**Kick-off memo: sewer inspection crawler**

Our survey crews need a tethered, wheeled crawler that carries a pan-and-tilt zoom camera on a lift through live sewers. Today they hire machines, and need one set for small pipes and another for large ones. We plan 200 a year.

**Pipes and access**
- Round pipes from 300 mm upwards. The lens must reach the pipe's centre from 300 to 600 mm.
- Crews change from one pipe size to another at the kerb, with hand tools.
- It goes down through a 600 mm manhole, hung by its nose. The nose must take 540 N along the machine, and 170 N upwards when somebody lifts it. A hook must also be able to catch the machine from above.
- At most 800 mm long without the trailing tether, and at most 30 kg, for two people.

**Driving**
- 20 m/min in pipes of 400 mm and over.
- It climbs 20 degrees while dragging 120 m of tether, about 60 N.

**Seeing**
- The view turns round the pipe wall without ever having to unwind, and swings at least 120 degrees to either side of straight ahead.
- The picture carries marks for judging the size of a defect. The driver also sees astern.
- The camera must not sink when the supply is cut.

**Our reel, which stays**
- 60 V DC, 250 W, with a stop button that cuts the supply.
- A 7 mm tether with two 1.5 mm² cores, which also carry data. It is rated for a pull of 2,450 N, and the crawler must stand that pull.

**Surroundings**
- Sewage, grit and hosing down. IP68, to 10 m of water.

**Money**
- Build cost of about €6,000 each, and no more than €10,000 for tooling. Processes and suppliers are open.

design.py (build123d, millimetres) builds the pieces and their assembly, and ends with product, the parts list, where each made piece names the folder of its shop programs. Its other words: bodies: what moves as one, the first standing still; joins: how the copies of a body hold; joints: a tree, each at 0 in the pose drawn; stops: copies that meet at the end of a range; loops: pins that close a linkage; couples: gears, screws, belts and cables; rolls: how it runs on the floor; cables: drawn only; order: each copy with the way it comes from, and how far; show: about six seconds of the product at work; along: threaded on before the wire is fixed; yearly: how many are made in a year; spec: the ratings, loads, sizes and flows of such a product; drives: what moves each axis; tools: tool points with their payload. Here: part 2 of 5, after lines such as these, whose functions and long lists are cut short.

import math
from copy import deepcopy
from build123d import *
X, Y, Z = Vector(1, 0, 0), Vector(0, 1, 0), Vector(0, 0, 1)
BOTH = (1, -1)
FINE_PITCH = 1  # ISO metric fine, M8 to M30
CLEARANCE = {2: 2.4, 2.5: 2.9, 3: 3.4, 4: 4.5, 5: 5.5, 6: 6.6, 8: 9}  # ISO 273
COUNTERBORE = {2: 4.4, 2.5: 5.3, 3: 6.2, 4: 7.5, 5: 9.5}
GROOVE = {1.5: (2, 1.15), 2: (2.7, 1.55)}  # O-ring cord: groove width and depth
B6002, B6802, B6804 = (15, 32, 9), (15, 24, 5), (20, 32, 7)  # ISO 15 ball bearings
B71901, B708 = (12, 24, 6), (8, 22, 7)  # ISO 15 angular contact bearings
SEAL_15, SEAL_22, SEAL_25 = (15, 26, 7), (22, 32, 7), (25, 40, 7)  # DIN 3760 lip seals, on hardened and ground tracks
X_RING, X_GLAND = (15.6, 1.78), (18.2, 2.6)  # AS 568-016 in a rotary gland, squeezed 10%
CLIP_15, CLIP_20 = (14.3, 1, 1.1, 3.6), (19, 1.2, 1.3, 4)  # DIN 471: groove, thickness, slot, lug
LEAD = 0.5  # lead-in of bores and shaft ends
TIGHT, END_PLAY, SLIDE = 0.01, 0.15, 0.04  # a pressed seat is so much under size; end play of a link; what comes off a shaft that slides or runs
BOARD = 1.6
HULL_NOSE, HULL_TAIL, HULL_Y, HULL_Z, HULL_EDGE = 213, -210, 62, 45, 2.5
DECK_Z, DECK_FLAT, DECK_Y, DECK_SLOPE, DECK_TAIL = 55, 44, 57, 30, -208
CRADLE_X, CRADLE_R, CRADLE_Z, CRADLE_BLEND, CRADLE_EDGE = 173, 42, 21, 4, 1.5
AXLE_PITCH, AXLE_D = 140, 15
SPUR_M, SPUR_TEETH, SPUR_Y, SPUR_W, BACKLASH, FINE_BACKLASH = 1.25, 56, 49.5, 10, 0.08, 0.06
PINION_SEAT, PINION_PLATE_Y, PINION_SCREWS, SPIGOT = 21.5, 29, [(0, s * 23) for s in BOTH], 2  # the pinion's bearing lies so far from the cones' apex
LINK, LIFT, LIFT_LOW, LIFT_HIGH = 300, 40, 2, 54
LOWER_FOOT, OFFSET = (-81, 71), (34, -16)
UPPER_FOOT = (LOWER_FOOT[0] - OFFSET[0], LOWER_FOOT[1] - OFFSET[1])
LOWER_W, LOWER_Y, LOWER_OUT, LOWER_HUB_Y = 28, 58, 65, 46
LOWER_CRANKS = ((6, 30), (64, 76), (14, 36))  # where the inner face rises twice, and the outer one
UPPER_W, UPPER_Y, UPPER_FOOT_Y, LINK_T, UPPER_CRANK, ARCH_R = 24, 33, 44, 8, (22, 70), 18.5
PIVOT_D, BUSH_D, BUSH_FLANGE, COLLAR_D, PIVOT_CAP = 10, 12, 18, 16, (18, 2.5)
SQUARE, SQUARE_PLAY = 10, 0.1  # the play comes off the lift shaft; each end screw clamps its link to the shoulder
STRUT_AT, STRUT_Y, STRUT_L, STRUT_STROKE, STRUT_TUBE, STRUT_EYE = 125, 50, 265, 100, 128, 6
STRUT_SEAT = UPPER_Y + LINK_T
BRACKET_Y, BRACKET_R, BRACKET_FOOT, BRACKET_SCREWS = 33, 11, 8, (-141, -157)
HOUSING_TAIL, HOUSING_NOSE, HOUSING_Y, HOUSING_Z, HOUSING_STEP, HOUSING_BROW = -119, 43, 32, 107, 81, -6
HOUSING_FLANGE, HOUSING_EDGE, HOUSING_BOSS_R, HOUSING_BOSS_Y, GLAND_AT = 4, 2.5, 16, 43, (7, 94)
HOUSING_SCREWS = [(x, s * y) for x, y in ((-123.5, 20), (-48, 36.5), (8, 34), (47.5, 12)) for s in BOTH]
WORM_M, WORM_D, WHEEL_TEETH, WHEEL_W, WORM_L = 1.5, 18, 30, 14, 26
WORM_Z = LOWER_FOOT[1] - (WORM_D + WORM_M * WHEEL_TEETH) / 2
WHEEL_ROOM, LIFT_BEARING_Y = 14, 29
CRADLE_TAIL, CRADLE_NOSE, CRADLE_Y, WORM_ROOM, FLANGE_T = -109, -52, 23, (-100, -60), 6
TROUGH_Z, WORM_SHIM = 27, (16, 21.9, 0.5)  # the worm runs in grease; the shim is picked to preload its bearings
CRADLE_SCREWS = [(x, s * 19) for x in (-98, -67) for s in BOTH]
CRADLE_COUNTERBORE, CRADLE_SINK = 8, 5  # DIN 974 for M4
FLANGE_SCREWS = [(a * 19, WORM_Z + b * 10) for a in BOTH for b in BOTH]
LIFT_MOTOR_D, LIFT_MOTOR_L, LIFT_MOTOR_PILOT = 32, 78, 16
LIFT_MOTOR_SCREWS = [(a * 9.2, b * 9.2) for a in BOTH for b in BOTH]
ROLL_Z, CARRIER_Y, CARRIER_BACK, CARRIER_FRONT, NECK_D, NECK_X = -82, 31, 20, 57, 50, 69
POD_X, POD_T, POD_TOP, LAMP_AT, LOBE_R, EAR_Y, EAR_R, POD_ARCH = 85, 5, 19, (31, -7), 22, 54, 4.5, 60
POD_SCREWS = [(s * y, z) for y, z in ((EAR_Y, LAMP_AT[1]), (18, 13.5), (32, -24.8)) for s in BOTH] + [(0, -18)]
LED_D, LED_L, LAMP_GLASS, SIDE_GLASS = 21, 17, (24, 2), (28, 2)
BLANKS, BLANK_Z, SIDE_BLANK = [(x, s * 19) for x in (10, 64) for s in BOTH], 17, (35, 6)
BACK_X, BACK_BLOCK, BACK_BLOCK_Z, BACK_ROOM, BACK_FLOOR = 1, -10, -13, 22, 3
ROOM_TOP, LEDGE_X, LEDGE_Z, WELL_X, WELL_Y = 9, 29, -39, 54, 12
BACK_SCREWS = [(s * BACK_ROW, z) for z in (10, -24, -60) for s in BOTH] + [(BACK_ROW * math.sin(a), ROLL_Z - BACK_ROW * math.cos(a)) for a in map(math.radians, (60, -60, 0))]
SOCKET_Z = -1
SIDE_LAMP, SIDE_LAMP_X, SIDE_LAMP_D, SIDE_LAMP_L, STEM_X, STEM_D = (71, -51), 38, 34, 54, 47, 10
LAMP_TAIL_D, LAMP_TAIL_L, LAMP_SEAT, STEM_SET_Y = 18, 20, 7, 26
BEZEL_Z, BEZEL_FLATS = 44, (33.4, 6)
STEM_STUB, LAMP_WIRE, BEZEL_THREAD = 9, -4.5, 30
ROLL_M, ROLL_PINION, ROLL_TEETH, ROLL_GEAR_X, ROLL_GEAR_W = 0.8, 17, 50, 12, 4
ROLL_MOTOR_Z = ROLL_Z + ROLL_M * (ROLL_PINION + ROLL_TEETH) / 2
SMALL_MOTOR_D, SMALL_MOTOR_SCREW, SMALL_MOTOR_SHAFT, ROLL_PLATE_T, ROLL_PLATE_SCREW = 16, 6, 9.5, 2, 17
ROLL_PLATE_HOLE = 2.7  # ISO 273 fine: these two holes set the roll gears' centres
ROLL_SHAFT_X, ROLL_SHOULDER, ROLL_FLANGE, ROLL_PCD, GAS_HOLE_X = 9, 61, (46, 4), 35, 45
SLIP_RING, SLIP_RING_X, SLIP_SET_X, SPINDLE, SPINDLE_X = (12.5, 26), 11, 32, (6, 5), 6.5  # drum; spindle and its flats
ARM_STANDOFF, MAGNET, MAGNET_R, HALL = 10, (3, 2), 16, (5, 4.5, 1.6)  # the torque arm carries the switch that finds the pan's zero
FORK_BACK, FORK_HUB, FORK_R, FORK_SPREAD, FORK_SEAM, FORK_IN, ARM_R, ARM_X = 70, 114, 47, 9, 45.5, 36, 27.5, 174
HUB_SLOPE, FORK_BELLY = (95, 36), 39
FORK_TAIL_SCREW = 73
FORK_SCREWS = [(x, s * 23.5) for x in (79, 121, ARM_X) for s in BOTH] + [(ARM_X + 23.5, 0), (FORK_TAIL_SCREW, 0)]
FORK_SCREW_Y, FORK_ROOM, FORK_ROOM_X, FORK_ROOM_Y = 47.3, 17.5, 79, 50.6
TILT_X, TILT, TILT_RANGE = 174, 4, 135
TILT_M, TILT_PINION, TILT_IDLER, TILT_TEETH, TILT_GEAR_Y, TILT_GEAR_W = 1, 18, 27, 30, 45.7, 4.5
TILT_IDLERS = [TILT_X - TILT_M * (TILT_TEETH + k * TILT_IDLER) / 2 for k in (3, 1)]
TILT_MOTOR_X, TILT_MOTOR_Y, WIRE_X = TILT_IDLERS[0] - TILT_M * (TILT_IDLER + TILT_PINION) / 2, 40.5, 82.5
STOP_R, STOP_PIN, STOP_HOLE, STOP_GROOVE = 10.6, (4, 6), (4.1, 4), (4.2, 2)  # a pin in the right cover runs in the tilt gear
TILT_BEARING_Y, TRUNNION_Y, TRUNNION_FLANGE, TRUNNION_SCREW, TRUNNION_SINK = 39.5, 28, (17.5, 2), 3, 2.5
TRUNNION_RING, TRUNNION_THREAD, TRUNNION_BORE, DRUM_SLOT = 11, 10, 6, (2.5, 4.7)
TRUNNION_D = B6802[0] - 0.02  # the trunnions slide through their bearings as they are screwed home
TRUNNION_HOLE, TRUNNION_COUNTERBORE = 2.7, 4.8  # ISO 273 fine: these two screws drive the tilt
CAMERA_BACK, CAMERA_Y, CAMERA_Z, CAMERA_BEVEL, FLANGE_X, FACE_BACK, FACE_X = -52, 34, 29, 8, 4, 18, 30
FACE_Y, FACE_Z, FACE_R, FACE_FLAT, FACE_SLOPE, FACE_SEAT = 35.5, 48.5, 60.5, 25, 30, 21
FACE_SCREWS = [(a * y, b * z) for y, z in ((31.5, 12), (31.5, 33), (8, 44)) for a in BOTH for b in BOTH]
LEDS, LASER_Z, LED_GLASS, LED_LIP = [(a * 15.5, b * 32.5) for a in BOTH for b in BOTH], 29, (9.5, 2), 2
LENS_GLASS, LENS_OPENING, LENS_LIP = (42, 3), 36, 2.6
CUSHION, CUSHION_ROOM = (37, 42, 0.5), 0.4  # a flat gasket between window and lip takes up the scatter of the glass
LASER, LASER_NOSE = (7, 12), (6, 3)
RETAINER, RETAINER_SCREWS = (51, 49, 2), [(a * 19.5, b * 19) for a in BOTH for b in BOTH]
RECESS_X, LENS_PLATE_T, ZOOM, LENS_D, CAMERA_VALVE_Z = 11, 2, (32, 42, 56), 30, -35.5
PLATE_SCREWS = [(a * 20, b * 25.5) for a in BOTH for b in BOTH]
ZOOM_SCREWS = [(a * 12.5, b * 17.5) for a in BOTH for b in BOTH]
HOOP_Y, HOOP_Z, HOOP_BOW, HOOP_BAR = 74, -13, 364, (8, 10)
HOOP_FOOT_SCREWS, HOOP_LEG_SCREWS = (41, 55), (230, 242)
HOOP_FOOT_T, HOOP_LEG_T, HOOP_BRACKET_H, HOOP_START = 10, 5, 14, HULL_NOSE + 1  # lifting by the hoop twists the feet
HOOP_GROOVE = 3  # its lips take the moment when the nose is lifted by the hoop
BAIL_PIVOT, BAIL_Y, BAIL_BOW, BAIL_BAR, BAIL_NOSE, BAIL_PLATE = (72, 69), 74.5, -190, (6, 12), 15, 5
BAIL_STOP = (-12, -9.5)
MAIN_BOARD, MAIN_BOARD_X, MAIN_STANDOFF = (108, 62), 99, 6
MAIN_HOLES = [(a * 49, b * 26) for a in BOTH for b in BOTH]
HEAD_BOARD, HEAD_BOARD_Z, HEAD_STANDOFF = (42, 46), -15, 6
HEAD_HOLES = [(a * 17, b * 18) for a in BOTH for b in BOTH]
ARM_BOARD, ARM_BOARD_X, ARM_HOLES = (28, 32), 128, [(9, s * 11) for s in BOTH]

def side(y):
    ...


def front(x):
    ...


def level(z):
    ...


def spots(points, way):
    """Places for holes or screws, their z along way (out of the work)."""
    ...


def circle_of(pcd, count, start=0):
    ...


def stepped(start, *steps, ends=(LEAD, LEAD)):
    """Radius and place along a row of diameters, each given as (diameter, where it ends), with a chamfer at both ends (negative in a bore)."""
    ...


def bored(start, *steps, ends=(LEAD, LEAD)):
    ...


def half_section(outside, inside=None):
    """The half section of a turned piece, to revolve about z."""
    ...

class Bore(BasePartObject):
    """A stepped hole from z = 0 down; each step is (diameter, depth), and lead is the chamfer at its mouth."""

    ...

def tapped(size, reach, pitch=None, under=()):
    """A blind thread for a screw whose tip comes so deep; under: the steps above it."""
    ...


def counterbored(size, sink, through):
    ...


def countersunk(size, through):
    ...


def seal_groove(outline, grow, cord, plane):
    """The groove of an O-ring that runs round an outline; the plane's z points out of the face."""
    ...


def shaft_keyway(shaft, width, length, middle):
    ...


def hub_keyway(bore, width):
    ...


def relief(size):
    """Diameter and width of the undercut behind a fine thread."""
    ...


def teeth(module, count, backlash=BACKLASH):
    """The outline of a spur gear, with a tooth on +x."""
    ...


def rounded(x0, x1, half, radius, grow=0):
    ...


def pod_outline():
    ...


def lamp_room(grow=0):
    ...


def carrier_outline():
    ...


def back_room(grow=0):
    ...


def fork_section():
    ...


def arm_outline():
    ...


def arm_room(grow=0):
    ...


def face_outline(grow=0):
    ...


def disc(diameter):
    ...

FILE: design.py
# ================================================================ lift
def housing_plan(grow=0):
    half = [(HOUSING_TAIL - grow, HOUSING_Y - 4), (HOUSING_TAIL + 4, HOUSING_Y), (HOUSING_BROW - 8, HOUSING_Y), (HOUSING_NOSE - 5, 25), (HOUSING_NOSE, 20)]
    with BuildSketch() as outline:
        Polygon(*half, *[(x, -y) for x, y in half[::-1]], align=None)
    return outline.sketch


GLAND_WAY = Vector(1, 0, 1).normalized()


def make_lift_housing():
    x, z = LOWER_FOOT
    foot = HOUSING_BROW + HOUSING_Z - HOUSING_STEP
    with BuildPart() as housing:
        extrude(level(DECK_Z) * housing_plan(), amount=HOUSING_Z - DECK_Z, dir=Z)
        with BuildSketch(Plane.XZ):
            Polygon((HOUSING_BROW, HOUSING_Z), (foot, HOUSING_STEP), (HOUSING_NOSE, HOUSING_STEP), (HOUSING_NOSE, HOUSING_Z), align=None)
        extrude(amount=HOUSING_Y, both=True, mode=Mode.SUBTRACT)
        walls = housing.faces().filter_by(lambda f: abs(f.normal_at().Z) < 0.01)
        chamfer([e for f in walls for e in f.edges() if min((e @ 0).Z, (e @ 1).Z) > DECK_Z + 1], HOUSING_EDGE)
        with BuildSketch(level(DECK_Z)):
            with Locations((HOUSING_TAIL - 2, 0)):
                RectangleRounded(14, 2 * (HOUSING_Y - 6), 4)
            rim = [(-54, 41), (HOUSING_BROW + 18, 39), (HOUSING_NOSE + 9, 22)]
            Polygon(*rim, *[(u, -v) for u, v in rim[::-1]], align=None)
        extrude(amount=HOUSING_FLANGE, dir=Z)
        with BuildSketch(Plane.XZ):  # bosses of the cross shaft
            with Locations((x, z)):
                Circle(HOUSING_BOSS_R)
                Rectangle(2 * HOUSING_BOSS_R, z - DECK_Z, align=(Align.CENTER, Align.MAX))
        extrude(amount=HOUSING_BOSS_Y, both=True)
        # rooms for the worm wheel, the cable and the motor
        for x0, x1, half, top in ((x - 30, x + 45, WHEEL_ROOM, HOUSING_Z - 5), (CRADLE_NOSE - 2, HOUSING_BROW - 4, 19, HOUSING_Z - 5), (HOUSING_BROW - 20, 35, 17.5, HOUSING_STEP - 5)):
            extrude(level(DECK_Z) * rounded(x0, x1, half, 6), amount=top - DECK_Z, dir=Z, mode=Mode.SUBTRACT)
        for s in BOTH:
            with Locations(*spots([(x, s * HOUSING_BOSS_Y, z)], s * Y)):
                Bore((SEAL_15[1], HOUSING_BOSS_Y - LIFT_BEARING_Y - B6802[2]), (B6802[1] - TIGHT, HOUSING_BOSS_Y - LIFT_BEARING_Y), (21, HOUSING_BOSS_Y - WHEEL_ROOM), lead=LEAD)
        with Locations(*spots([(GLAND_AT[0], 0, GLAND_AT[1])], GLAND_WAY)):
            Bore((16, 9), (14.5, 34))
        with Locations(*[(u, v, DECK_Z + HOUSING_FLANGE) for u, v in HOUSING_SCREWS]):
            Bore((CLEARANCE[3], HOUSING_FLANGE))
        with Locations(*spots([(u, v, DECK_Z) for u, v in CRADLE_SCREWS], -Z)):
            tapped(4, 8.5)
    return housing.part


CRADLE_BOTTOM = WORM_Z - LIFT_MOTOR_D / 2


def make_worm_cradle():
    with BuildPart() as cradle:
        with Locations((CRADLE_TAIL, 0, CRADLE_BOTTOM)):
            Box(CRADLE_NOSE - CRADLE_TAIL, 2 * CRADLE_Y, DECK_Z - CRADLE_BOTTOM, align=(Align.MIN, Align.CENTER, Align.MIN))
        chamfer(cradle.edges().filter_by(Axis.Z).group_by(Axis.X)[0], 2)
        extrude(level(DECK_Z) * rounded(*WORM_ROOM, WHEEL_ROOM - 0.5, 4.5), amount=DECK_Z - TROUGH_Z, dir=-Z, mode=Mode.SUBTRACT)
        with Locations(*spots([(CRADLE_NOSE, 0, WORM_Z)], X)):
            Bore((B71901[1] - TIGHT, CRADLE_NOSE - WORM_ROOM[1] + 4), (B708[1] - TIGHT, CRADLE_NOSE - WORM_ROOM[0] + B708[2] + WORM_SHIM[2]), (17, CRADLE_NOSE - CRADLE_TAIL), lead=LEAD)
        with BuildSketch(level(CRADLE_BOTTOM)):  # the counterbores are open to the sides
            for x, y in CRADLE_SCREWS:
                SlotCenterPoint((x, math.copysign(CRADLE_Y, y)), (x, y), CRADLE_COUNTERBORE)
        extrude(amount=CRADLE_SINK, dir=Z, mode=Mode.SUBTRACT)
        with Locations(*spots([(x, y, CRADLE_BOTTOM) for x, y in CRADLE_SCREWS], -Z)):
            Bore((CLEARANCE[4], DECK_Z - CRADLE_BOTTOM))
        with Locations(*spots([(CRADLE_NOSE, y, z) for y, z in FLANGE_SCREWS], X)):
            tapped(3, 6)
    return cradle.part


def make_motor_flange():
    """Lies on the cradle's nose at z = 0; x runs across the robot. Its spigot centres it in the bearing's seat and clamps the outer ring."""
    with BuildPart() as flange:
        Box(2 * CRADLE_Y, 2 * (DECK_Z - WORM_Z) - 1, FLANGE_T, align=(Align.CENTER, Align.CENTER, Align.MIN))
        chamfer(flange.edges().filter_by(Axis.Z), 1)
        revolve(half_section(stepped(-SPIGOT, (B71901[1] - SLIDE, 0), ends=(LEAD, 0))), Axis.Z)
        with Locations((0, 0, FLANGE_T)):
            Bore((LIFT_MOTOR_PILOT + 0.02, FLANGE_T + SPIGOT), lead=LEAD)
        with Locations(*spots([(0, 0, -SPIGOT)], -Z)):
            Bore((LIFT_MOTOR_PILOT + 0.02, FLANGE_T), lead=1)  # clear of the bearing's inner ring
        with Locations(*[(y, z - WORM_Z, FLANGE_T) for y, z in FLANGE_SCREWS]):
            Bore((CLEARANCE[3], FLANGE_T))
        with Locations(*spots([(x, y, -SPIGOT) for x, y in LIFT_MOTOR_SCREWS], -Z)):
            counterbored(3, SPIGOT + 3.2, SPIGOT + FLANGE_T)
    return flange.part


WORM_LEAD = math.pi * WORM_M
WORM_ROOT = WORM_D - 2.5 * WORM_M
WORM_GAP = WORM_LEAD / 2 + 0.15 - 2 * 1.25 * WORM_M * math.tan(math.radians(20))  # width of the groove's floor
WORM_MOTOR_AT = CRADLE_NOSE + FLANGE_T - LOWER_FOOT[0]
# A pin in the motor's shaft drives an open slot in the worm's nose, and the shaft lies free in the bore: thrust and tooth force stay in the worm's bearings
WORM_COLLAR, WORM_PIN, WORM_PIN_AT, WORM_SLOT, WORM_BORE = 13.5, (2.5, 12), WORM_MOTOR_AT - 5.5, (2.6, 3.8), (6.3, 17.5)


def worm_outline():
    back, nose = (x - LOWER_FOOT[0] for x in WORM_ROOM)
    return stepped(back - B708[2], (B708[0], back), (11, -WORM_L / 2), (WORM_D + 2 * WORM_M, WORM_L / 2), (WORM_COLLAR, nose), (B71901[0], WORM_PIN_AT + 2))


def make_worm():
    """Right-handed, one start; z = 0 lies under the wheel's axis, where the groove crosses +x."""
    root, over = WORM_ROOT / 2, 2.25 * WORM_M + 0.3
    flare = over * math.tan(math.radians(20))
    with BuildPart() as groove:
        with BuildSketch(Plane.XZ):
            Polygon((root, -WORM_GAP / 2), (root + over, -WORM_GAP / 2 - flare), (root + over, WORM_GAP / 2 + flare), (root, WORM_GAP / 2), align=None)
        with BuildLine():
            Helix(WORM_LEAD, WORM_LEAD, root)
        sweep(is_frenet=True)
    with BuildPart() as worm:
        revolve(half_section(worm_outline()), Axis.Z)
        for k in range(-4, 4):
            with Locations((0, 0, k * WORM_LEAD)):
                add(groove.part, mode=Mode.SUBTRACT)
        with Locations((0, 0, worm_outline()[-1][1])):
            Bore(WORM_BORE)
            Box(WORM_COLLAR, *WORM_SLOT, align=(Align.CENTER, Align.CENTER, Align.MAX), mode=Mode.SUBTRACT)
    return worm.part


LIFT_KEY, LIFT_KEY_Y = 25, -1
LIFT_CLIP_Y = LIFT_BEARING_Y + B6802[2]


LIFT_TRACK = LOWER_HUB_Y - 1.7  # beyond it, a cone leads the seal on


def make_lift_shaft():
    end = LOWER_Y - 0.5
    slot = LIFT_CLIP_Y + CLIP_15[2]
    with BuildPart() as shaft:
        half = stepped(0, (AXLE_D, LIFT_CLIP_Y), (CLIP_15[0], slot), (AXLE_D, LIFT_TRACK), ends=(0, 0))[1:] + [(6.8, LOWER_HUB_Y)] + stepped(LOWER_HUB_Y, (13, end), ends=(0, LEAD))
        revolve(half_section([(r, -z) for r, z in half[::-1]] + half), Axis.Z)
        for s in BOTH:
            with BuildSketch(level(s * LOWER_HUB_Y)):
                Circle(AXLE_D)
                Rectangle(SQUARE - SQUARE_PLAY, SQUARE - SQUARE_PLAY, mode=Mode.SUBTRACT)
            extrude(amount=end, dir=s * Z, mode=Mode.SUBTRACT)
            with Locations(*spots([(0, 0, s * end)], s * Z)):
                tapped(6, 13)
        shaft_keyway(AXLE_D, 5, LIFT_KEY, LIFT_KEY_Y)
    return shaft.part


def make_lower_link():
    """Along x from the driven hub; z is the distance from the robot's middle. The same piece serves both sides."""
    r, ((a, b), (c, d), (e, f)) = LOWER_W / 2, LOWER_CRANKS
    with BuildPart() as link:
        with BuildSketch(Plane.XZ):
            Polygon((-r, LOWER_HUB_Y), (a, LOWER_HUB_Y), (b, LOWER_Y - 6), (c, LOWER_Y - 6), (d, LOWER_Y), (LINK + r, LOWER_Y),
                    (LINK + r, LOWER_OUT), (f, LOWER_OUT), (e, LOWER_Y), (-r, LOWER_Y), align=None)
        extrude(amount=r, both=True)
        with BuildSketch(level(LOWER_HUB_Y)):
            with Locations((LINK / 2, 0)):
                SlotCenterToCenter(LINK, LOWER_W)
        extrude(amount=LOWER_OUT - LOWER_HUB_Y, mode=Mode.INTERSECT)
        with Locations((LINK, 0, LOWER_Y)):
            Cylinder(r, LINK_T, align=(Align.CENTER, Align.CENTER, Align.MIN))
        with Locations(*spots([(LINK, 0, LOWER_Y)], -Z)):
            Bore((BUSH_D, LINK_T), lead=LEAD)
        Box(SQUARE, SQUARE, 2 * LOWER_OUT, mode=Mode.SUBTRACT)
    return link.part


ARCH_AT = Rot(0, 0, -LIFT_LOW) * Pos(*OFFSET)  # the driven hub, seen from the lowered upper link


def upper_link(hand):
    r, (start, end) = UPPER_W / 2, UPPER_CRANK
    with BuildPart() as link:
        with BuildSketch(Plane.XZ):
            crank = [(-r, UPPER_FOOT_Y), (start, UPPER_FOOT_Y), (end, UPPER_Y), (LINK + r, UPPER_Y)]
            Polygon(*crank, *[(x, z + LINK_T) for x, z in crank[::-1]], align=None)
        extrude(amount=r, both=True)
        with BuildSketch(level(UPPER_Y)):
            with Locations((LINK / 2, 0)):
                SlotCenterToCenter(LINK, UPPER_W)
            with Locations(ARCH_AT):
                Circle(ARCH_R, mode=Mode.SUBTRACT)
        extrude(amount=UPPER_FOOT_Y + LINK_T - UPPER_Y, mode=Mode.INTERSECT)
        with Locations(*spots([(0, 0, UPPER_FOOT_Y), (LINK, 0, UPPER_Y)], -Z)):
            Bore((BUSH_D, LINK_T), lead=LEAD)
        with Locations((STRUT_AT, 0, STRUT_SEAT)):
            Bore((5, LINK_T))
        if hand == "left":
            mirror(link.part, about=Plane.XZ, mode=Mode.REPLACE)
    return link.part


def make_upper_link_right():
    return upper_link("right")


def make_upper_link_left():
    return upper_link("left")


BRACKET_T = UPPER_FOOT_Y - 2 - BRACKET_Y


def link_bracket(hand):
    x, z = UPPER_FOOT
    tail = BRACKET_SCREWS[1] - 6
    with BuildPart() as bracket:
        with BuildSketch(side(BRACKET_Y)) as upright:
            with Locations((x, z)):
                Circle(BRACKET_R)
            Polygon((x + BRACKET_R, DECK_Z), (x + BRACKET_R, z), (x - BRACKET_R, z), (x - BRACKET_R - 6, DECK_Z + BRACKET_FOOT), (tail, DECK_Z + BRACKET_FOOT), (tail, DECK_Z), align=None)
            fillet([v for v in upright.vertices() if abs(v.X - x + BRACKET_R + 6) < 0.01], 4.5)
        extrude(amount=BRACKET_T, dir=Y)
        with Locations((tail, BRACKET_Y, DECK_Z)):
            Box(BRACKET_SCREWS[0] + 5 - tail, DECK_FLAT + 5 - BRACKET_Y, BRACKET_FOOT, align=Align.MIN)
        with Locations(*[(u, DECK_FLAT, DECK_Z + BRACKET_FOOT) for u in BRACKET_SCREWS]):
            Bore((CLEARANCE[4], BRACKET_FOOT))
        with Locations(*spots([(x, BRACKET_Y + BRACKET_T, z)], Y)):
            Bore((6, BRACKET_T))
        if hand == "right":
            mirror(bracket.part, about=Plane.XZ, mode=Mode.REPLACE)
    return bracket.part


def make_link_bracket_left():
    return link_bracket("left")


def make_link_bracket_right():
    return link_bracket("right")


JOURNAL = LINK_T + 1.2


def sleeve(collar, long, journal, reach, screw):
    with BuildPart() as piece:
        revolve(half_section(stepped(0, (collar, long), (journal - 0.04, long + reach), ends=(0.3, 0.3)), stepped(0, (CLEARANCE[screw], long + reach), ends=(0, 0))), Axis.Z)
    return piece.part


def make_pivot_sleeve():
    return sleeve(COLLAR_D, 1 - END_PLAY, PIVOT_D, JOURNAL + END_PLAY, 6)


def make_pivot_post():
    return sleeve(COLLAR_D, LOWER_Y - 1 - END_PLAY - CARRIER_Y, PIVOT_D, JOURNAL + END_PLAY, 6)


STRUT_COLLAR = STRUT_Y - STRUT_EYE / 2 - 0.1 - STRUT_SEAT


def make_strut_sleeve():
    return sleeve(11, STRUT_COLLAR, 8, STRUT_EYE + 0.2, 5)


def make_lug_sleeve():
    return sleeve(11, STRUT_COLLAR + STRUT_SEAT - CRADLE_R, 8, STRUT_EYE + 0.2, 5)


def make_pivot_cap():
    d, t = PIVOT_CAP
    with BuildPart() as cap:
        revolve(half_section(stepped(0, (d, t), ends=(0, 1.8)), stepped(0, (CLEARANCE[6], t), ends=(0, 0))), Axis.Z)
    return cap.part


def strut_eye(x, way):
    with BuildSketch(level(-STRUT_EYE / 2)) as eye:
        with Locations((x, 0)):
            Circle(6.5)
        with Locations((x + way * 5, 0)):
            Rectangle(10, 9)
        with Locations((x, 0)):
            Circle(4.05, mode=Mode.SUBTRACT)
    return eye.sketch


def make_strut_tube():
    """The lower eye lies at the origin, and the strut runs along x."""
    with BuildPart() as tube:
        end, neck = 22 + STRUT_TUBE - 6, 10
        outside = [(5.5, neck), (5.5, 22), (6.5, 22), (7.5, 23), (7.5, end - 12), (6.9, end - 11), (7.5, end - 10), (7.5, end - 1), (6.5, end)]
        revolve(Rot(0, 90, 0) * half_section(outside, [(0, neck), (0, 26), (3.05, 26), (3.05, end)]), Axis.X)
        extrude(strut_eye(0, 1), amount=STRUT_EYE, dir=Z)
    return tube.part


def make_strut_rod():
    """The upper eye lies at the origin."""
    with BuildPart() as rod:
        revolve(Rot(0, 90, 0) * half_section(stepped(28 + STRUT_STROKE - STRUT_L, (6, -19), (10, -10))), Axis.X)
        extrude(strut_eye(0, -1), amount=STRUT_EYE, dir=Z)
    return rod.part


# ================================================================ carrier and lamps
def make_carrier():
    with BuildPart() as carrier:
        extrude(front(CARRIER_BACK) * carrier_outline(), amount=CARRIER_FRONT - CARRIER_BACK, dir=X)
        extrude(front(CARRIER_FRONT) * pod_outline(), amount=POD_X - CARRIER_FRONT, dir=X)
        with BuildSketch(front(CARRIER_FRONT)):
            with Locations((0, ROLL_Z)):
                Circle(NECK_D / 2)
        extrude(amount=NECK_X - CARRIER_FRONT)
        # lamps
        extrude(front(POD_X) * lamp_room(), amount=LED_L, dir=-X, mode=Mode.SUBTRACT)
        seal_groove(lamp_room, 3.2, 1.5, front(POD_X))
        with Locations(*spots([(POD_X - LED_L, 0, LAMP_AT[1])], X)):
            Bore((6.5, POD_X - LED_L - WELL_X))
        with Locations(*spots([(POD_X, y, z) for y, z in POD_SCREWS], X)):
            tapped(3, 6.5)
        # rooms for the head board and the roll motor
        with BuildSketch(front(CARRIER_BACK)):
            with Locations((0, (ROOM_TOP + LEDGE_Z) / 2)):
                RectangleRounded(2 * BACK_ROOM, ROOM_TOP - LEDGE_Z, 4.5)
        extrude(amount=LEDGE_X - CARRIER_BACK, mode=Mode.SUBTRACT)
        with BuildSketch(front(CARRIER_BACK)):
            low = ROLL_MOTOR_Z - SMALL_MOTOR_D / 2 - 0.6
            with Locations((0, (ROOM_TOP - 6 + low) / 2)):
                RectangleRounded(2 * WELL_Y, ROOM_TOP - 6 - low, 8)
        extrude(amount=WELL_X - CARRIER_BACK, mode=Mode.SUBTRACT)
        # roll bearings and seal
        with Locations(*spots([(NECK_X, 0, ROLL_Z)], X)):
            Bore((SEAL_25[1], NECK_X - ROLL_SHOULDER), (B6804[1] - TIGHT, NECK_X - ROLL_SHOULDER + B6804[2]), (28, NECK_X - CARRIER_BACK), lead=LEAD)
        with Locations(*spots([(CARRIER_BACK, 0, ROLL_Z)], -X)):
            Bore((B6804[1] - TIGHT, B6804[2]), lead=LEAD)
        with Locations(*spots([(CARRIER_BACK, y, z) for y, z in BACK_SCREWS + [(s * ROLL_PLATE_SCREW, ROLL_MOTOR_Z) for s in BOTH]], -X)):
            tapped(2.5, 6)
        with Locations(*spots([(LEDGE_X, y, HEAD_BOARD_Z + z) for y, z in HEAD_HOLES], -X)):
            tapped(2.5, 6)
        for s in BOTH:
            with Locations(*spots([(OFFSET[0], s * CARRIER_Y, OFFSET[1])], s * Y)):
                tapped(6, 12.3)
            with Locations(*spots([(SIDE_BLANK[0], s * CARRIER_Y, SIDE_BLANK[1])], s * Y)):
                tapped(3, 4)
            with Locations(*spots([(STEM_X, s * CARRIER_Y, SIDE_LAMP[1])], s * Y)):
                Bore((STEM_D, CARRIER_Y - WELL_Y + 2), lead=LEAD)
        with Locations(*spots([(CARRIER_FRONT, s * STEM_SET_Y, SIDE_LAMP[1]) for s in BOTH], X)):
            Bore((4, CARRIER_FRONT - STEM_X))
        with Locations(*[(x, y, POD_TOP) for x, y in BLANKS[2:]]):
            tapped(3, POD_TOP - BLANK_Z + 5, under=[(COUNTERBORE[3], POD_TOP - BLANK_Z)])
    return carrier.part


BACK_SEAT = CARRIER_BACK - 10


def make_back_cover():
    with BuildPart() as cover:
        extrude(front(BACK_BLOCK) * carrier_outline(), amount=CARRIER_BACK - BACK_BLOCK, dir=X)
        with Locations((BACK_X, 0, BACK_BLOCK_Z)):
            Box(BACK_X - BACK_BLOCK, 2 * CARRIER_Y, -2 * ROLL_Z, align=(Align.MAX, Align.CENTER, Align.MAX), mode=Mode.SUBTRACT)
        extrude(front(CARRIER_BACK) * back_room(), amount=CARRIER_BACK - BACK_SEAT, dir=-X, mode=Mode.SUBTRACT)
        with BuildSketch(front(BACK_FLOOR)) as deep:
            add(back_room())
            with Locations((0, BACK_BLOCK_Z - 4)):
                Rectangle(2 * CARRIER_Y, 40, align=(Align.CENTER, Align.MIN), mode=Mode.SUBTRACT)
            fillet(deep.vertices().group_by(Axis.Y)[-1], 4.5)
        extrude(amount=BACK_SEAT - BACK_FLOOR, mode=Mode.SUBTRACT)
        seal_groove(back_room, 2, 1.5, front(CARRIER_BACK))
        with Locations(*spots([(BACK_BLOCK, y, z) for y, z in BACK_SCREWS], -X)):
            counterbored(2.5, BACK_SEAT - BACK_BLOCK, CARRIER_BACK - BACK_BLOCK)
        with Locations(*spots([(BACK_BLOCK, 0, SOCKET_Z)], -X)):
            Bore((16, BACK_SEAT - BACK_BLOCK))
        for s in BOTH:
            with Locations(*spots([(0, s * CARRIER_Y, 0)], s * Y)):
                tapped(6, 12.3)
        with Locations(*[(x, y, POD_TOP) for x, y in BLANKS[:2]]):
            Bore((COUNTERBORE[3], POD_TOP - BLANK_Z), (3, POD_TOP - BLANK_Z + 4.8), (2.5, POD_TOP - BLANK_Z + 5.6))
    return cover.part


def make_pod_plate():
    """Lies on the pod at z = 0; x runs across the robot."""
    with BuildPart() as plate:
        extrude(pod_outline(), amount=POD_T, dir=Z)
        chamfer(plate.faces().sort_by(Axis.Z)[-1].edges(), 0.8)
        lamps = [(s * LAMP_AT[0], LAMP_AT[1]) for s in BOTH]
        with Locations(*[(x, y, POD_T) for x, y in lamps]):
            Bore((LAMP_GLASS[0] - 2, POD_T), lead=2.4)
        with Locations(*spots([(x, y, 0) for x, y in lamps], -Z)):
            Bore((LAMP_GLASS[0] + 0.2, LAMP_GLASS[1]))
        with Locations(*[(x, y, POD_T) for x, y in POD_SCREWS]):
            counterbored(3, 1.5, POD_T)
    return plate.part


LAMP_GLASS_Z = SIDE_LAMP_L - 4
BEZEL_THREAD_Z, LAMP_RING = BEZEL_Z + relief(BEZEL_THREAD)[1], 22


def make_side_lamp():
    """Along z from its tail; the stem enters from +x."""
    fins = [step for k in range(4) for step in ((SIDE_LAMP_D, 27 + 3.5 * k), (SIDE_LAMP_D - 4, 28.5 + 3.5 * k))]
    with BuildPart() as lamp:
        outside = stepped(0, (LAMP_TAIL_D, LAMP_TAIL_L), *fins, (SIDE_LAMP_D, BEZEL_Z), (relief(BEZEL_THREAD)[0], BEZEL_THREAD_Z), (BEZEL_THREAD, LAMP_GLASS_Z), ends=(2, 0.7))
        outside[3:4] = [(SIDE_LAMP_D / 2 - 3, LAMP_TAIL_L), (SIDE_LAMP_D / 2, LAMP_TAIL_L + 3)]
        revolve(half_section(outside), Axis.Z)
        with Locations((0, 0, LAMP_GLASS_Z)):
            Bore((LAMP_RING + 3.2, GROOVE[1.5][1]), (LED_D + 0.2, LED_L))
        with Locations((LAMP_WIRE, 0, LAMP_GLASS_Z - LED_L)):
            Bore((4, LAMP_GLASS_Z - LED_L - STEM_X + SIDE_LAMP_X))
        with Locations(*spots([(LAMP_TAIL_D / 2, 0, STEM_X - SIDE_LAMP_X)], X)):
            spot = LAMP_TAIL_D / 2 - LAMP_SEAT
            tapped(8, spot + STEM_STUB, pitch=FINE_PITCH, under=[(12.5, spot)])
    return lamp.part


BEZEL_START, BEZEL_THREAD_END = BEZEL_Z + 0.3, LAMP_GLASS_Z + 0.3


def make_lamp_bezel():
    """Screws on to a side lamp and clamps its glass on the O-ring, short of the shoulder."""
    lip = LAMP_GLASS_Z + SIDE_GLASS[1]
    with BuildPart() as bezel:
        inside = bored(BEZEL_START, (BEZEL_THREAD, BEZEL_THREAD_END), (BEZEL_THREAD - FINE_PITCH, lip), (SIDE_GLASS[0] - 3, SIDE_LAMP_L), ends=(0, 1.5))
        revolve(half_section(stepped(BEZEL_START, (SIDE_LAMP_D, SIDE_LAMP_L), ends=(0, 1)), inside), Axis.Z)
        with BuildSketch(level(BEZEL_START)):
            Circle(SIDE_LAMP_D)
            RegularPolygon(BEZEL_FLATS[0] / 2, 6, major_radius=False, mode=Mode.SUBTRACT)
        extrude(amount=BEZEL_FLATS[1], mode=Mode.SUBTRACT)
    return bezel.part


STEM_START, STEM_COLLAR = WELL_Y + 2, SIDE_LAMP[0] - LAMP_SEAT
STEM_RING_Y, STEM_STEP = STEM_START + 4, STEM_START + 32


def make_lamp_stem():
    width, depth = GROOVE[1.5]
    with BuildPart() as stem:
        outside = stepped(STEM_START, (STEM_D - 0.04, STEM_RING_Y - width / 2), (STEM_D - 2 * depth, STEM_RING_Y + width / 2), (STEM_D - 0.04, CARRIER_Y),
                          (12, STEM_COLLAR), (6.6, STEM_COLLAR + 1.5), (8, STEM_COLLAR + STEM_STUB), ends=(LEAD, 0.7))
        revolve(half_section(outside, stepped(STEM_START, (5, STEM_STEP), (4, STEM_COLLAR + STEM_STUB), ends=(0, 0))), Axis.Z)
    return stem.part


ROLL_KEY_X = (ROLL_GEAR_X + CARRIER_BACK) / 2
ROLL_TRACK = (ROLL_SHOULDER + 1.5, FORK_BACK - 1.1)  # of the seal, between its lead-in and the grinding wheel's undercut


def make_roll_shaft():
    end, r = FORK_BACK + ROLL_FLANGE[1], B6804[0] / 2
    with BuildPart() as shaft:
        outside = stepped(ROLL_SHAFT_X, (B6804[0], ROLL_GEAR_X - CLIP_20[2]), (CLIP_20[0], ROLL_GEAR_X), (B6804[0], ROLL_SHOULDER), (SEAL_25[0], ROLL_TRACK[1]),
                          (SEAL_25[0] - 0.6, FORK_BACK), (ROLL_FLANGE[0] - SLIDE, end))
        outside[7:8] = [(SEAL_25[0] / 2 - 0.8, ROLL_SHOULDER), (SEAL_25[0] / 2, ROLL_TRACK[0])]
        revolve(half_section(outside, stepped(ROLL_SHAFT_X, (SLIP_RING[0] + 0.1, SLIP_RING_X + SLIP_RING[1]), (9, end), ends=(0, 0))), Axis.Z)
        shaft_keyway(B6804[0], 3, 6, ROLL_KEY_X)
        with Locations(*spots([(r, 0, SLIP_SET_X)], X)):
            Bore((3, r))
        with Locations(*spots([(r, 0, GAS_HOLE_X)], X)):  # the camera's gas fill passes here, and through the shielded rear bearing, into the carrier
            Bore((3.5, r))
        with Locations(*spots([(x, y, FORK_BACK) for x, y in circle_of(ROLL_PCD, 4, 45)], -Z)):
            countersunk(3, ROLL_FLANGE[1])
    return shaft.part


def make_roll_gear():
    with BuildPart() as gear:
        extrude(level(ROLL_GEAR_X) * teeth(ROLL_M, ROLL_TEETH, FINE_BACKLASH), amount=ROLL_GEAR_W, dir=Z)
        revolve(half_section([(13.5, ROLL_GEAR_X), (13.5, CARRIER_BACK - 0.6), (11.8, CARRIER_BACK - 0.6), (11.8, CARRIER_BACK)]), Axis.Z)
        revolve(half_section(bored(ROLL_GEAR_X, (B6804[0], CARRIER_BACK), ends=(0.3, 0.3))), Axis.Z, mode=Mode.SUBTRACT)
        hub_keyway(B6804[0], 3)
        with Locations(*spots([(MAGNET_R, 0, ROLL_GEAR_X)], -Z)):
            Bore((MAGNET[0] + 0.1, MAGNET[1]))
    return gear.part


PINION_BORE, PINION_FLAT = 3.04, 1.02  # on the motor's 3 mm shaft with its flat


def plain_gear(module, count, width, bore, flat=None):
    with BuildPart() as gear:
        with BuildSketch() as hole:
            Circle(bore / 2)
            if flat:
                split(bisect_by=Plane.YZ.offset(flat), keep=Keep.BOTTOM)
        extrude(teeth(module, count, FINE_BACKLASH), amount=width, dir=Z)
        extrude(hole.sketch, amount=width, dir=Z, mode=Mode.SUBTRACT)
    return gear.part


def make_roll_pinion():
    return plain_gear(ROLL_M, ROLL_PINION, TILT_GEAR_W, PINION_BORE, PINION_FLAT)


def make_roll_motor_plate():
    with BuildPart() as plate:
        with BuildSketch():
            RectangleRounded(2 * BACK_ROOM - 1, 17, 4)
            Circle(3.1, mode=Mode.SUBTRACT)
            with Locations(*[(s * SMALL_MOTOR_SCREW, 0) for s in BOTH]):
                Circle(CLEARANCE[2] / 2, mode=Mode.SUBTRACT)
            with Locations(*[(s * ROLL_PLATE_SCREW, 0) for s in BOTH]):
                Circle(ROLL_PLATE_HOLE / 2, mode=Mode.SUBTRACT)
        extrude(amount=ROLL_PLATE_T)
    return plate.part


ROLL_CENTRES = ROLL_MOTOR_Z - ROLL_Z


def make_torque_arm():
    """Holds the slip ring's spindle still by its flats; the slot is open, so that the leads needn't be threaded."""
    with BuildPart() as arm:
        with BuildSketch() as flat:
            Rectangle(2 * BACK_ROOM - 1, 8)
            Rectangle(14, ROLL_CENTRES + 5, align=(Align.CENTER, Align.MIN))
            fillet(flat.vertices(), 3)
            with Locations((0, ROLL_CENTRES - SPINDLE[0] / 2 - 0.5)):
                Rectangle(SPINDLE[1] + 0.2, ROLL_CENTRES, align=(Align.CENTER, Align.MIN), mode=Mode.SUBTRACT)
            with Locations(*[(s * ROLL_PLATE_SCREW, 0) for s in BOTH]):
                Circle(CLEARANCE[2.5] / 2, mode=Mode.SUBTRACT)
        extrude(amount=ROLL_PLATE_T)
    return arm.part


# ================================================================ fork and camera
def make_fork():
    """Built on the roll axis."""
    with BuildPart() as fork:
        extrude(front(FORK_BACK) * fork_section(), amount=FORK_HUB - FORK_BACK, dir=X)
        with Locations((0, 0, -FORK_BELLY)):
            Box(4 * FORK_HUB, 2 * FORK_SEAM, 4 * FORK_R, align=(Align.CENTER, Align.CENTER, Align.MIN), mode=Mode.INTERSECT)
        with BuildSketch(Plane.XZ):
            for s in BOTH:
                Polygon((HUB_SLOPE[0], s * FORK_R), (FORK_HUB, s * HUB_SLOPE[1]), (FORK_HUB, s * FORK_R), align=None)
        extrude(amount=FORK_SEAM, both=True, mode=Mode.SUBTRACT)
        for s in BOTH:
            extrude(side(s * FORK_IN) * arm_outline(), amount=FORK_SEAM - FORK_IN, dir=s * Y)
        fillet([e for e in fork.edges().filter_by(Axis.Z) if abs(e.center().X - FORK_HUB) < 0.01 and abs(abs(e.center().Y) - FORK_IN) < 0.01], 7.5)
        # seat of the roll shaft, and the way for its wires
        with Locations(*spots([(FORK_BACK, 0, 0)], -X)):
            Bore(ROLL_FLANGE, (10, WIRE_X + 4 - FORK_BACK), lead=LEAD)
        seat = FORK_BACK + ROLL_FLANGE[1]
        seal_groove(disc(20), 0, 1.5, Plane((seat, 0, 0), z_dir=-X))
        with Locations(*spots([(seat, y, z) for y, z in circle_of(ROLL_PCD, 4, 45)], -X)):
            tapped(3, 6)
        with Locations(*spots([(WIRE_X, FORK_SEAM, 0)], Y)):
            Bore((7, FORK_SEAM))
        with Locations(*spots([(ARM_BOARD_X + x, FORK_SEAM, -z) for x, z in ARM_HOLES], Y)):
            tapped(2, 4.4)
        # tilt motor, idlers and trunnions
        with Locations(*spots([(TILT_MOTOR_X, FORK_SEAM, 0)], Y)):
            Bore((SMALL_MOTOR_D + 1, FORK_SEAM + TILT_MOTOR_Y))
        with Locations(*spots([(TILT_MOTOR_X, -FORK_SEAM, 0)], -Y)):
            Bore((6.1, FORK_SEAM - TILT_MOTOR_Y))
        with Locations(*spots([(TILT_MOTOR_X, -FORK_SEAM, s * SMALL_MOTOR_SCREW) for s in BOTH], -Y)):
            counterbored(2, 1.8, FORK_SEAM - TILT_MOTOR_Y)
        with Locations(*spots([(x, -FORK_SEAM, 0) for x in TILT_IDLERS], -Y)):
            Bore((4 - TIGHT, 5.5), (3.8, 6.3))
        for s in BOTH:
            with Locations(*spots([(TILT_X, s * FORK_SEAM, 0)], s * Y)):
                Bore((B6802[1] - TIGHT, FORK_SEAM - TILT_BEARING_Y), lead=LEAD)
            with Locations(*spots([(TILT_X, s * TILT_BEARING_Y, 0)], s * Y)):
                Bore(X_GLAND, (AXLE_D + 0.2, TILT_BEARING_Y - FORK_IN), lead=LEAD)
            seal_groove(arm_room, 2, 1.5, Plane((0, s * FORK_SEAM, 0), x_dir=X, z_dir=s * Y))
            with Locations(*spots([(x, s * FORK_SEAM, z) for x, z in FORK_SCREWS], s * Y)):
                tapped(2.5, 6.2)
    return fork.part

def make_fork_cover():
    """The left one; turned over, it is the right one."""
    crest = FORK_R + FORK_SPREAD
    with BuildPart() as cover:
        extrude(side(FORK_SEAM) * arm_outline(), amount=crest - FORK_SEAM, dir=Y)
        extrude(front(FORK_BACK) * fork_section(), amount=ARM_X + ARM_R, dir=X, mode=Mode.INTERSECT)
        with BuildSketch(Plane.XY):  # bevel round the tip
            Polygon((ARM_X + ARM_R - 7, crest), (ARM_X + ARM_R + 1, crest - 8), (ARM_X + ARM_R + 1, crest + 1), (ARM_X + ARM_R - 7, crest + 1), align=None)
        bevel = revolve(axis=Axis((ARM_X, 0, 0), Y), revolution_arc=180, mode=Mode.PRIVATE)
        add(bevel.rotate(Axis((ARM_X, 0, 0), Y), -90), mode=Mode.SUBTRACT)
        extrude(side(FORK_SEAM) * arm_room(), amount=FORK_ROOM_Y - FORK_SEAM, dir=Y, mode=Mode.SUBTRACT)
        with Locations(*spots([(TILT_X - STOP_R, FORK_ROOM_Y, 0)], -Y)):
            Bore(STOP_HOLE)
        with Locations(*spots([(x, crest, z) for x, z in FORK_SCREWS], Y)):
            counterbored(2.5, crest - FORK_SCREW_Y, crest - FORK_SEAM)
        with Locations((FORK_TAIL_SCREW, FORK_SCREW_Y, 0)):  # the hindmost counterbore is open to the back
            Box(COUNTERBORE[2.5], crest, COUNTERBORE[2.5], align=(Align.MAX, Align.MIN, Align.CENTER), mode=Mode.SUBTRACT)
    return cover.part


TRUNNION_END, DRUM_END = TILT_BEARING_Y + B6802[2] + TRUNNION_FLANGE[1], FORK_ROOM_Y - 0.3
CAMERA_ROOM_Y = ZOOM[0] / 2 + 5
TRUNNION_THREAD_Y = (CAMERA_ROOM_Y + 0.5, TRUNNION_Y - relief(TRUNNION_THREAD)[1])


def trunnion_line(end):
    """A rebate, whose O-ring is squeezed only on the seat's floor and passes no edge; a cone that leads the X-ring on; journal and flange."""
    rebate = TRUNNION_Y + GROOVE[1.5][1]
    journal = stepped(rebate + 1.4, (TRUNNION_D, TILT_BEARING_Y + B6802[2]), (TRUNNION_FLANGE[0], end), ends=(0, 0.3))
    return stepped(TRUNNION_Y, (TRUNNION_RING, rebate), ends=(0, 0)) + [(AXLE_D / 2 - 0.5, rebate)] + journal


def make_trunnion():
    """The right one, which the tilt gear's screws draw into the camera."""
    with BuildPart() as trunnion:
        revolve(half_section(trunnion_line(TRUNNION_END)), Axis.Z)
        with Locations(*[(s * TRUNNION_SCREW, 0, TRUNNION_END) for s in BOTH]):
            Bore((TRUNNION_HOLE, TRUNNION_END - TRUNNION_Y))
    return trunnion.part


def make_cable_trunnion():
    """The left one, screwed into the camera by its slot. The flat cable is coiled round its flange like a clock spring, and goes in through that slot."""
    start, end = TRUNNION_THREAD_Y
    with BuildPart() as trunnion:
        stub = stepped(start, (TRUNNION_THREAD, end), (relief(TRUNNION_THREAD)[0], TRUNNION_Y), ends=(0.7, 0))
        revolve(half_section(stub + trunnion_line(DRUM_END), bored(start, (TRUNNION_BORE, DRUM_END))), Axis.Z)
        with Locations((0, 0, DRUM_END)):
            Box(DRUM_SLOT[0], 2 * TRUNNION_FLANGE[0], DRUM_SLOT[1], align=(Align.CENTER, Align.CENTER, Align.MAX), mode=Mode.SUBTRACT)
    return trunnion.part


def make_tilt_gear():
    with BuildPart() as gear:
        extrude(teeth(TILT_M, TILT_TEETH, FINE_BACKLASH), amount=TILT_GEAR_W, dir=Z)
        with Locations(*spots([(0, 0, 0)], -Z)):
            Bore((TRUNNION_FLANGE[0] + 0.05, TRUNNION_END - TILT_GEAR_Y))
        with Locations(*[(s * TRUNNION_SCREW, 0, TILT_GEAR_W) for s in BOTH]):
            Bore((TRUNNION_COUNTERBORE, TRUNNION_SINK), (TRUNNION_HOLE, TILT_GEAR_W))
        with BuildSketch(level(TILT_GEAR_W)):  # its ends stop the camera before its flat cable is wound tight
            with BuildLine(mode=Mode.PRIVATE) as swing:
                CenterArc((0, 0), STOP_R, 90 - TILT_RANGE, 2 * TILT_RANGE)
            SlotArc(swing.edge(), STOP_GROOVE[0])
        extrude(amount=-STOP_GROOVE[1], mode=Mode.SUBTRACT)
    return gear.part


def make_tilt_idler():
    return plain_gear(TILT_M, TILT_IDLER, TILT_GEAR_W, 4.03)


def make_tilt_pinion():
    return plain_gear(TILT_M, TILT_PINION, TILT_GEAR_W, PINION_BORE, PINION_FLAT)


def make_camera_housing():
    """Built on the tilt axis, looking along x."""
    with BuildPart() as housing:
        with BuildSketch(front(CAMERA_BACK)) as section:
            Rectangle(2 * CAMERA_Y, 2 * CAMERA_Z)
            chamfer(section.vertices(), CAMERA_BEVEL)
        extrude(amount=FLANGE_X - CAMERA_BACK)
        for s in BOTH:  # cooling flutes
            with BuildSketch(level(s * CAMERA_Z)):
                with Locations(*[(CAMERA_BACK - 4, 9 * k) for k in range(-2, 3)]):
                    SlotOverall(2 * (FLANGE_X - CAMERA_BACK), 5)
            extrude(amount=2.5, dir=-s * Z, mode=Mode.SUBTRACT)
        extrude(front(FLANGE_X) * face_outline(), amount=FACE_BACK - FLANGE_X, dir=X)
        extrude(front(FACE_BACK) * face_outline(-9.5), amount=FACE_BACK - RECESS_X, dir=-X, mode=Mode.SUBTRACT)
        with BuildSketch(front(CAMERA_BACK + 4)):
            RectangleRounded(2 * CAMERA_ROOM_Y, ZOOM[1] + 4, 8)
        extrude(amount=RECESS_X - CAMERA_BACK, mode=Mode.SUBTRACT)
        seal_groove(face_outline, -7.5, 1.5, front(FACE_BACK))
        with Locations(*spots([(FACE_BACK, y, z) for y, z in FACE_SCREWS], X)):
            tapped(2.5, 5)
        with Locations(*spots([(RECESS_X, y, z) for y, z in PLATE_SCREWS], X)):
            tapped(2.5, 4.4)
        with Locations(*spots([(RECESS_X, 0, CAMERA_VALVE_Z)], X)):
            Bore((5, RECESS_X - FLANGE_X))
        for s in BOTH:  # seats of the trunnions, each spot-faced for its lead-in
            with Locations(*spots([(0, s * FACE_Y, 0)], s * Y)):
                Bore((AXLE_D + 3, FACE_Y - CAMERA_Y))
            with Locations(*spots([(0, s * CAMERA_Y, 0)], s * Y)):
                Bore((AXLE_D, CAMERA_Y - TRUNNION_Y), lead=LEAD)
        with Locations(*spots([(0, -TRUNNION_Y, s * TRUNNION_SCREW) for s in BOTH], -Y)):
            Bore((2.5, TRUNNION_Y - CAMERA_ROOM_Y))
        with Locations(*spots([(0, TRUNNION_Y, 0)], Y)):
            Bore((TRUNNION_THREAD, TRUNNION_Y - CAMERA_ROOM_Y))
    return housing.part


FACE_T = FACE_X - FACE_BACK
WINDOW_Z, LED_GLASS_Z, LASER_END = FACE_T - LENS_LIP - CUSHION_ROOM - LENS_GLASS[1], FACE_T - LED_LIP - LED_GLASS[1], FACE_T - 0.5
WINDOW_GLAND = LENS_GLASS[0] + 2 * GROOVE[1.5][1]


def retainer_outline(grow=0):
    return rounded(-RETAINER[0] / 2, RETAINER[0] / 2, RETAINER[1] / 2, 8, grow)


def make_faceplate():
    """Lies on the housing at z = 0; x runs across the camera. Glasses and lasers go in from behind, and the gas fill presses them on their lips."""
    slope = math.tan(math.radians(FACE_SLOPE))
    with BuildPart() as plate:
        extrude(face_outline(), amount=FACE_T, dir=Z)
        chamfer(plate.faces().sort_by(Axis.Z)[-1].edges(), 4.5)
        with BuildSketch(Plane.XZ):
            for s in BOTH:
                Polygon((s * FACE_FLAT, FACE_T), (s * (FACE_Y + 1), FACE_T - (FACE_Y + 1 - FACE_FLAT) * slope), (s * (FACE_Y + 1), FACE_T), align=None)
        extrude(amount=FACE_Z, both=True, mode=Mode.SUBTRACT)
        with BuildSketch(level(FACE_SEAT - FACE_BACK)):  # scallops for the screw heads
            for x, y in FACE_SCREWS:
                out = (math.copysign(5, x), 0) if abs(x) > FACE_FLAT else (0, math.copysign(5, y))
                SlotCenterPoint((x + out[0], y + out[1]), (x, y), 5.2)
        extrude(amount=FACE_T, mode=Mode.SUBTRACT)
        with Locations(*[(x, y, FACE_T) for x, y in FACE_SCREWS]):
            Bore((CLEARANCE[2.5], FACE_T))
        with Locations((0, 0, FACE_T)):
            Bore((LENS_OPENING, FACE_T), lead=2)
        with Locations(*[(x, y, FACE_T) for x, y in LEDS]):
            Bore((LED_GLASS[0] - 1.5, FACE_T), lead=1.6)
        with Locations(*[(0, s * LASER_Z, FACE_T) for s in BOTH]):
            Bore((LASER_NOSE[0] + 0.1, FACE_T))
        extrude(retainer_outline(), amount=WINDOW_Z, dir=Z, mode=Mode.SUBTRACT)
        with Locations(*spots([(0, 0, WINDOW_Z)], -Z)):
            Bore((WINDOW_GLAND, GROOVE[1.5][0]), (LENS_GLASS[0] + 0.2, LENS_GLASS[1] + CUSHION_ROOM), lead=LEAD)
        with Locations(*spots([(x, y, WINDOW_Z) for x, y in RETAINER_SCREWS], -Z)):
            tapped(2, 3)
        with Locations(*spots([(x, y, 0) for x, y in LEDS], -Z)):
            Bore((LED_GLASS[0] + 0.2, FACE_T - LED_LIP))
        with Locations(*spots([(0, s * LASER_Z, 0) for s in BOTH], -Z)):
            Bore((LASER[0] + 0.1, LASER_END - LASER_NOSE[1]))
    return plate.part


def make_window_retainer():
    """Clamps the window on its lip, and closes the gland of the O-ring round its rim."""
    with BuildPart() as plate:
        with BuildSketch():
            add(retainer_outline(-0.3))
            Circle(LENS_OPENING / 2, mode=Mode.SUBTRACT)
            with Locations(*RETAINER_SCREWS):
                Circle(CLEARANCE[2] / 2, mode=Mode.SUBTRACT)
        extrude(amount=RETAINER[2])
    return plate.part


def lens_carrier(middle):
    """The outline and holes that the lens plate and the LED board share."""
    with BuildSketch() as flat:
        add(face_outline(-9.9))
        add(middle, mode=Mode.SUBTRACT)
        with Locations(*PLATE_SCREWS):
            Circle(CLEARANCE[2.5] / 2, mode=Mode.SUBTRACT)
        with Locations(*[(0, s * LASER_Z) for s in BOTH]):
            Circle(LASER[0] / 2, mode=Mode.SUBTRACT)
    return flat.sketch


def make_lens_plate():
    with BuildPart() as plate:
        extrude(lens_carrier(disc(LENS_D + 0.4)()), amount=LENS_PLATE_T, dir=Z)
        with BuildSketch():
            with Locations(*ZOOM_SCREWS):
                Circle(CLEARANCE[2] / 2)
            with Locations((0, -ZOOM[1] / 2 - 1)):
                SlotOverall(25, 3)  # for the camera's leads
                Rectangle(LASER[0] + 1, FACE_Z, align=(Align.CENTER, Align.MAX))  # lets the fill gas in from the valve's port
        extrude(amount=LENS_PLATE_T, mode=Mode.SUBTRACT)
    return plate.part


LED_BOARD_HOLE = (33, 43, 4)


def make_led_board():
    with BuildPart() as board:
        extrude(lens_carrier(rounded(-LED_BOARD_HOLE[0] / 2, LED_BOARD_HOLE[0] / 2, LED_BOARD_HOLE[1] / 2, LED_BOARD_HOLE[2])), amount=BOARD, dir=Z)
    return board.part


def bare_board(size, holes, hole):
    with BuildPart() as board:
        with BuildSketch():
            RectangleRounded(*size, 4)
            with Locations(*holes):
                Circle(hole / 2, mode=Mode.SUBTRACT)
        extrude(amount=BOARD)
    return board.part


def make_main_board():
    return bare_board(MAIN_BOARD, MAIN_HOLES, 3.2)


def make_arm_board():
    return bare_board(ARM_BOARD, ARM_HOLES, 2.2)


def make_head_board():
    return bare_board(HEAD_BOARD, HEAD_HOLES, 2.7)


# ================================================================ hoop, bail and tail
def bent_bar(start, bow, half, bar):
    """A U of flat bar in the plane z = 0, open at x = start."""
    way = math.copysign(1, bow - start)
    with BuildSketch() as flat:
        for r, mode in ((half + bar[0] / 2, Mode.ADD), (half - bar[0] / 2, Mode.SUBTRACT)):
            with BuildLine():
                Polyline((bow, r), (start, r), (start, -r), (bow, -r))
                ThreePointArc((bow, -r), (bow + way * r, 0), (bow, r))
            make_face(mode=mode)
    return flat.sketch


def make_front_hoop():
    with BuildPart() as hoop:
        extrude(bent_bar(HOOP_START, HOOP_BOW, HOOP_Y, HOOP_BAR), amount=HOOP_BAR[1] / 2, both=True)
        for s in BOTH:
            with Locations(*spots([(x, s * (HOOP_Y + HOOP_BAR[0] / 2), 0) for x in HOOP_LEG_SCREWS], s * Y)):
                Bore((CLEARANCE[4], HOOP_BAR[0]))
    return hoop.part


def make_hoop_bracket():
    """The left one; turned over, it is the right one."""
    out, toe, end = HOOP_Y - HOOP_BAR[0] / 2, HOOP_FOOT_SCREWS[0] - 7, HOOP_LEG_SCREWS[1] + 6
    x, y = HULL_NOSE + HOOP_FOOT_T, out - HOOP_LEG_T
    with BuildPart() as bracket:
        with BuildSketch() as plan:
            Polygon((HULL_NOSE, toe), (x, toe), (x, y), (end, y), (end, out + HOOP_GROOVE), (HULL_NOSE, out + HOOP_GROOVE), align=None)
            fillet([v for v in plan.vertices() if abs(v.X - x) + abs(v.Y - y) < 0.01], 4.5)
        extrude(amount=HOOP_BRACKET_H / 2, both=True)
        with Locations((HULL_NOSE, out, 0)):
            Box(end - HULL_NOSE, HOOP_GROOVE, HOOP_BAR[1] + 0.1, align=(Align.MIN, Align.MIN, Align.CENTER), mode=Mode.SUBTRACT)
        with Locations(*spots([(x, v, 0) for v in HOOP_FOOT_SCREWS], X)):
            Bore((CLEARANCE[5], HOOP_FOOT_T))
        with Locations(*spots([(u, out, 0) for u in HOOP_LEG_SCREWS], Y)):
            Bore((4, HOOP_LEG_T))
    return bracket.part


def make_bail():
    """Built on its pivot."""
    with BuildPart() as bail:
        extrude(bent_bar(BAIL_NOSE, BAIL_BOW - BAIL_PIVOT[0], BAIL_Y, BAIL_BAR), amount=BAIL_BAR[1] / 2, both=True)
        for s in BOTH:
            with Locations(*spots([(0, s * (BAIL_Y + BAIL_BAR[0] / 2), 0)], s * Y)):
                Bore((7.1, BAIL_BAR[0]))
    return bail.part


BAIL_STOP_AT = (BAIL_PIVOT[0] + BAIL_STOP[0], BAIL_PIVOT[1] + BAIL_STOP[1])
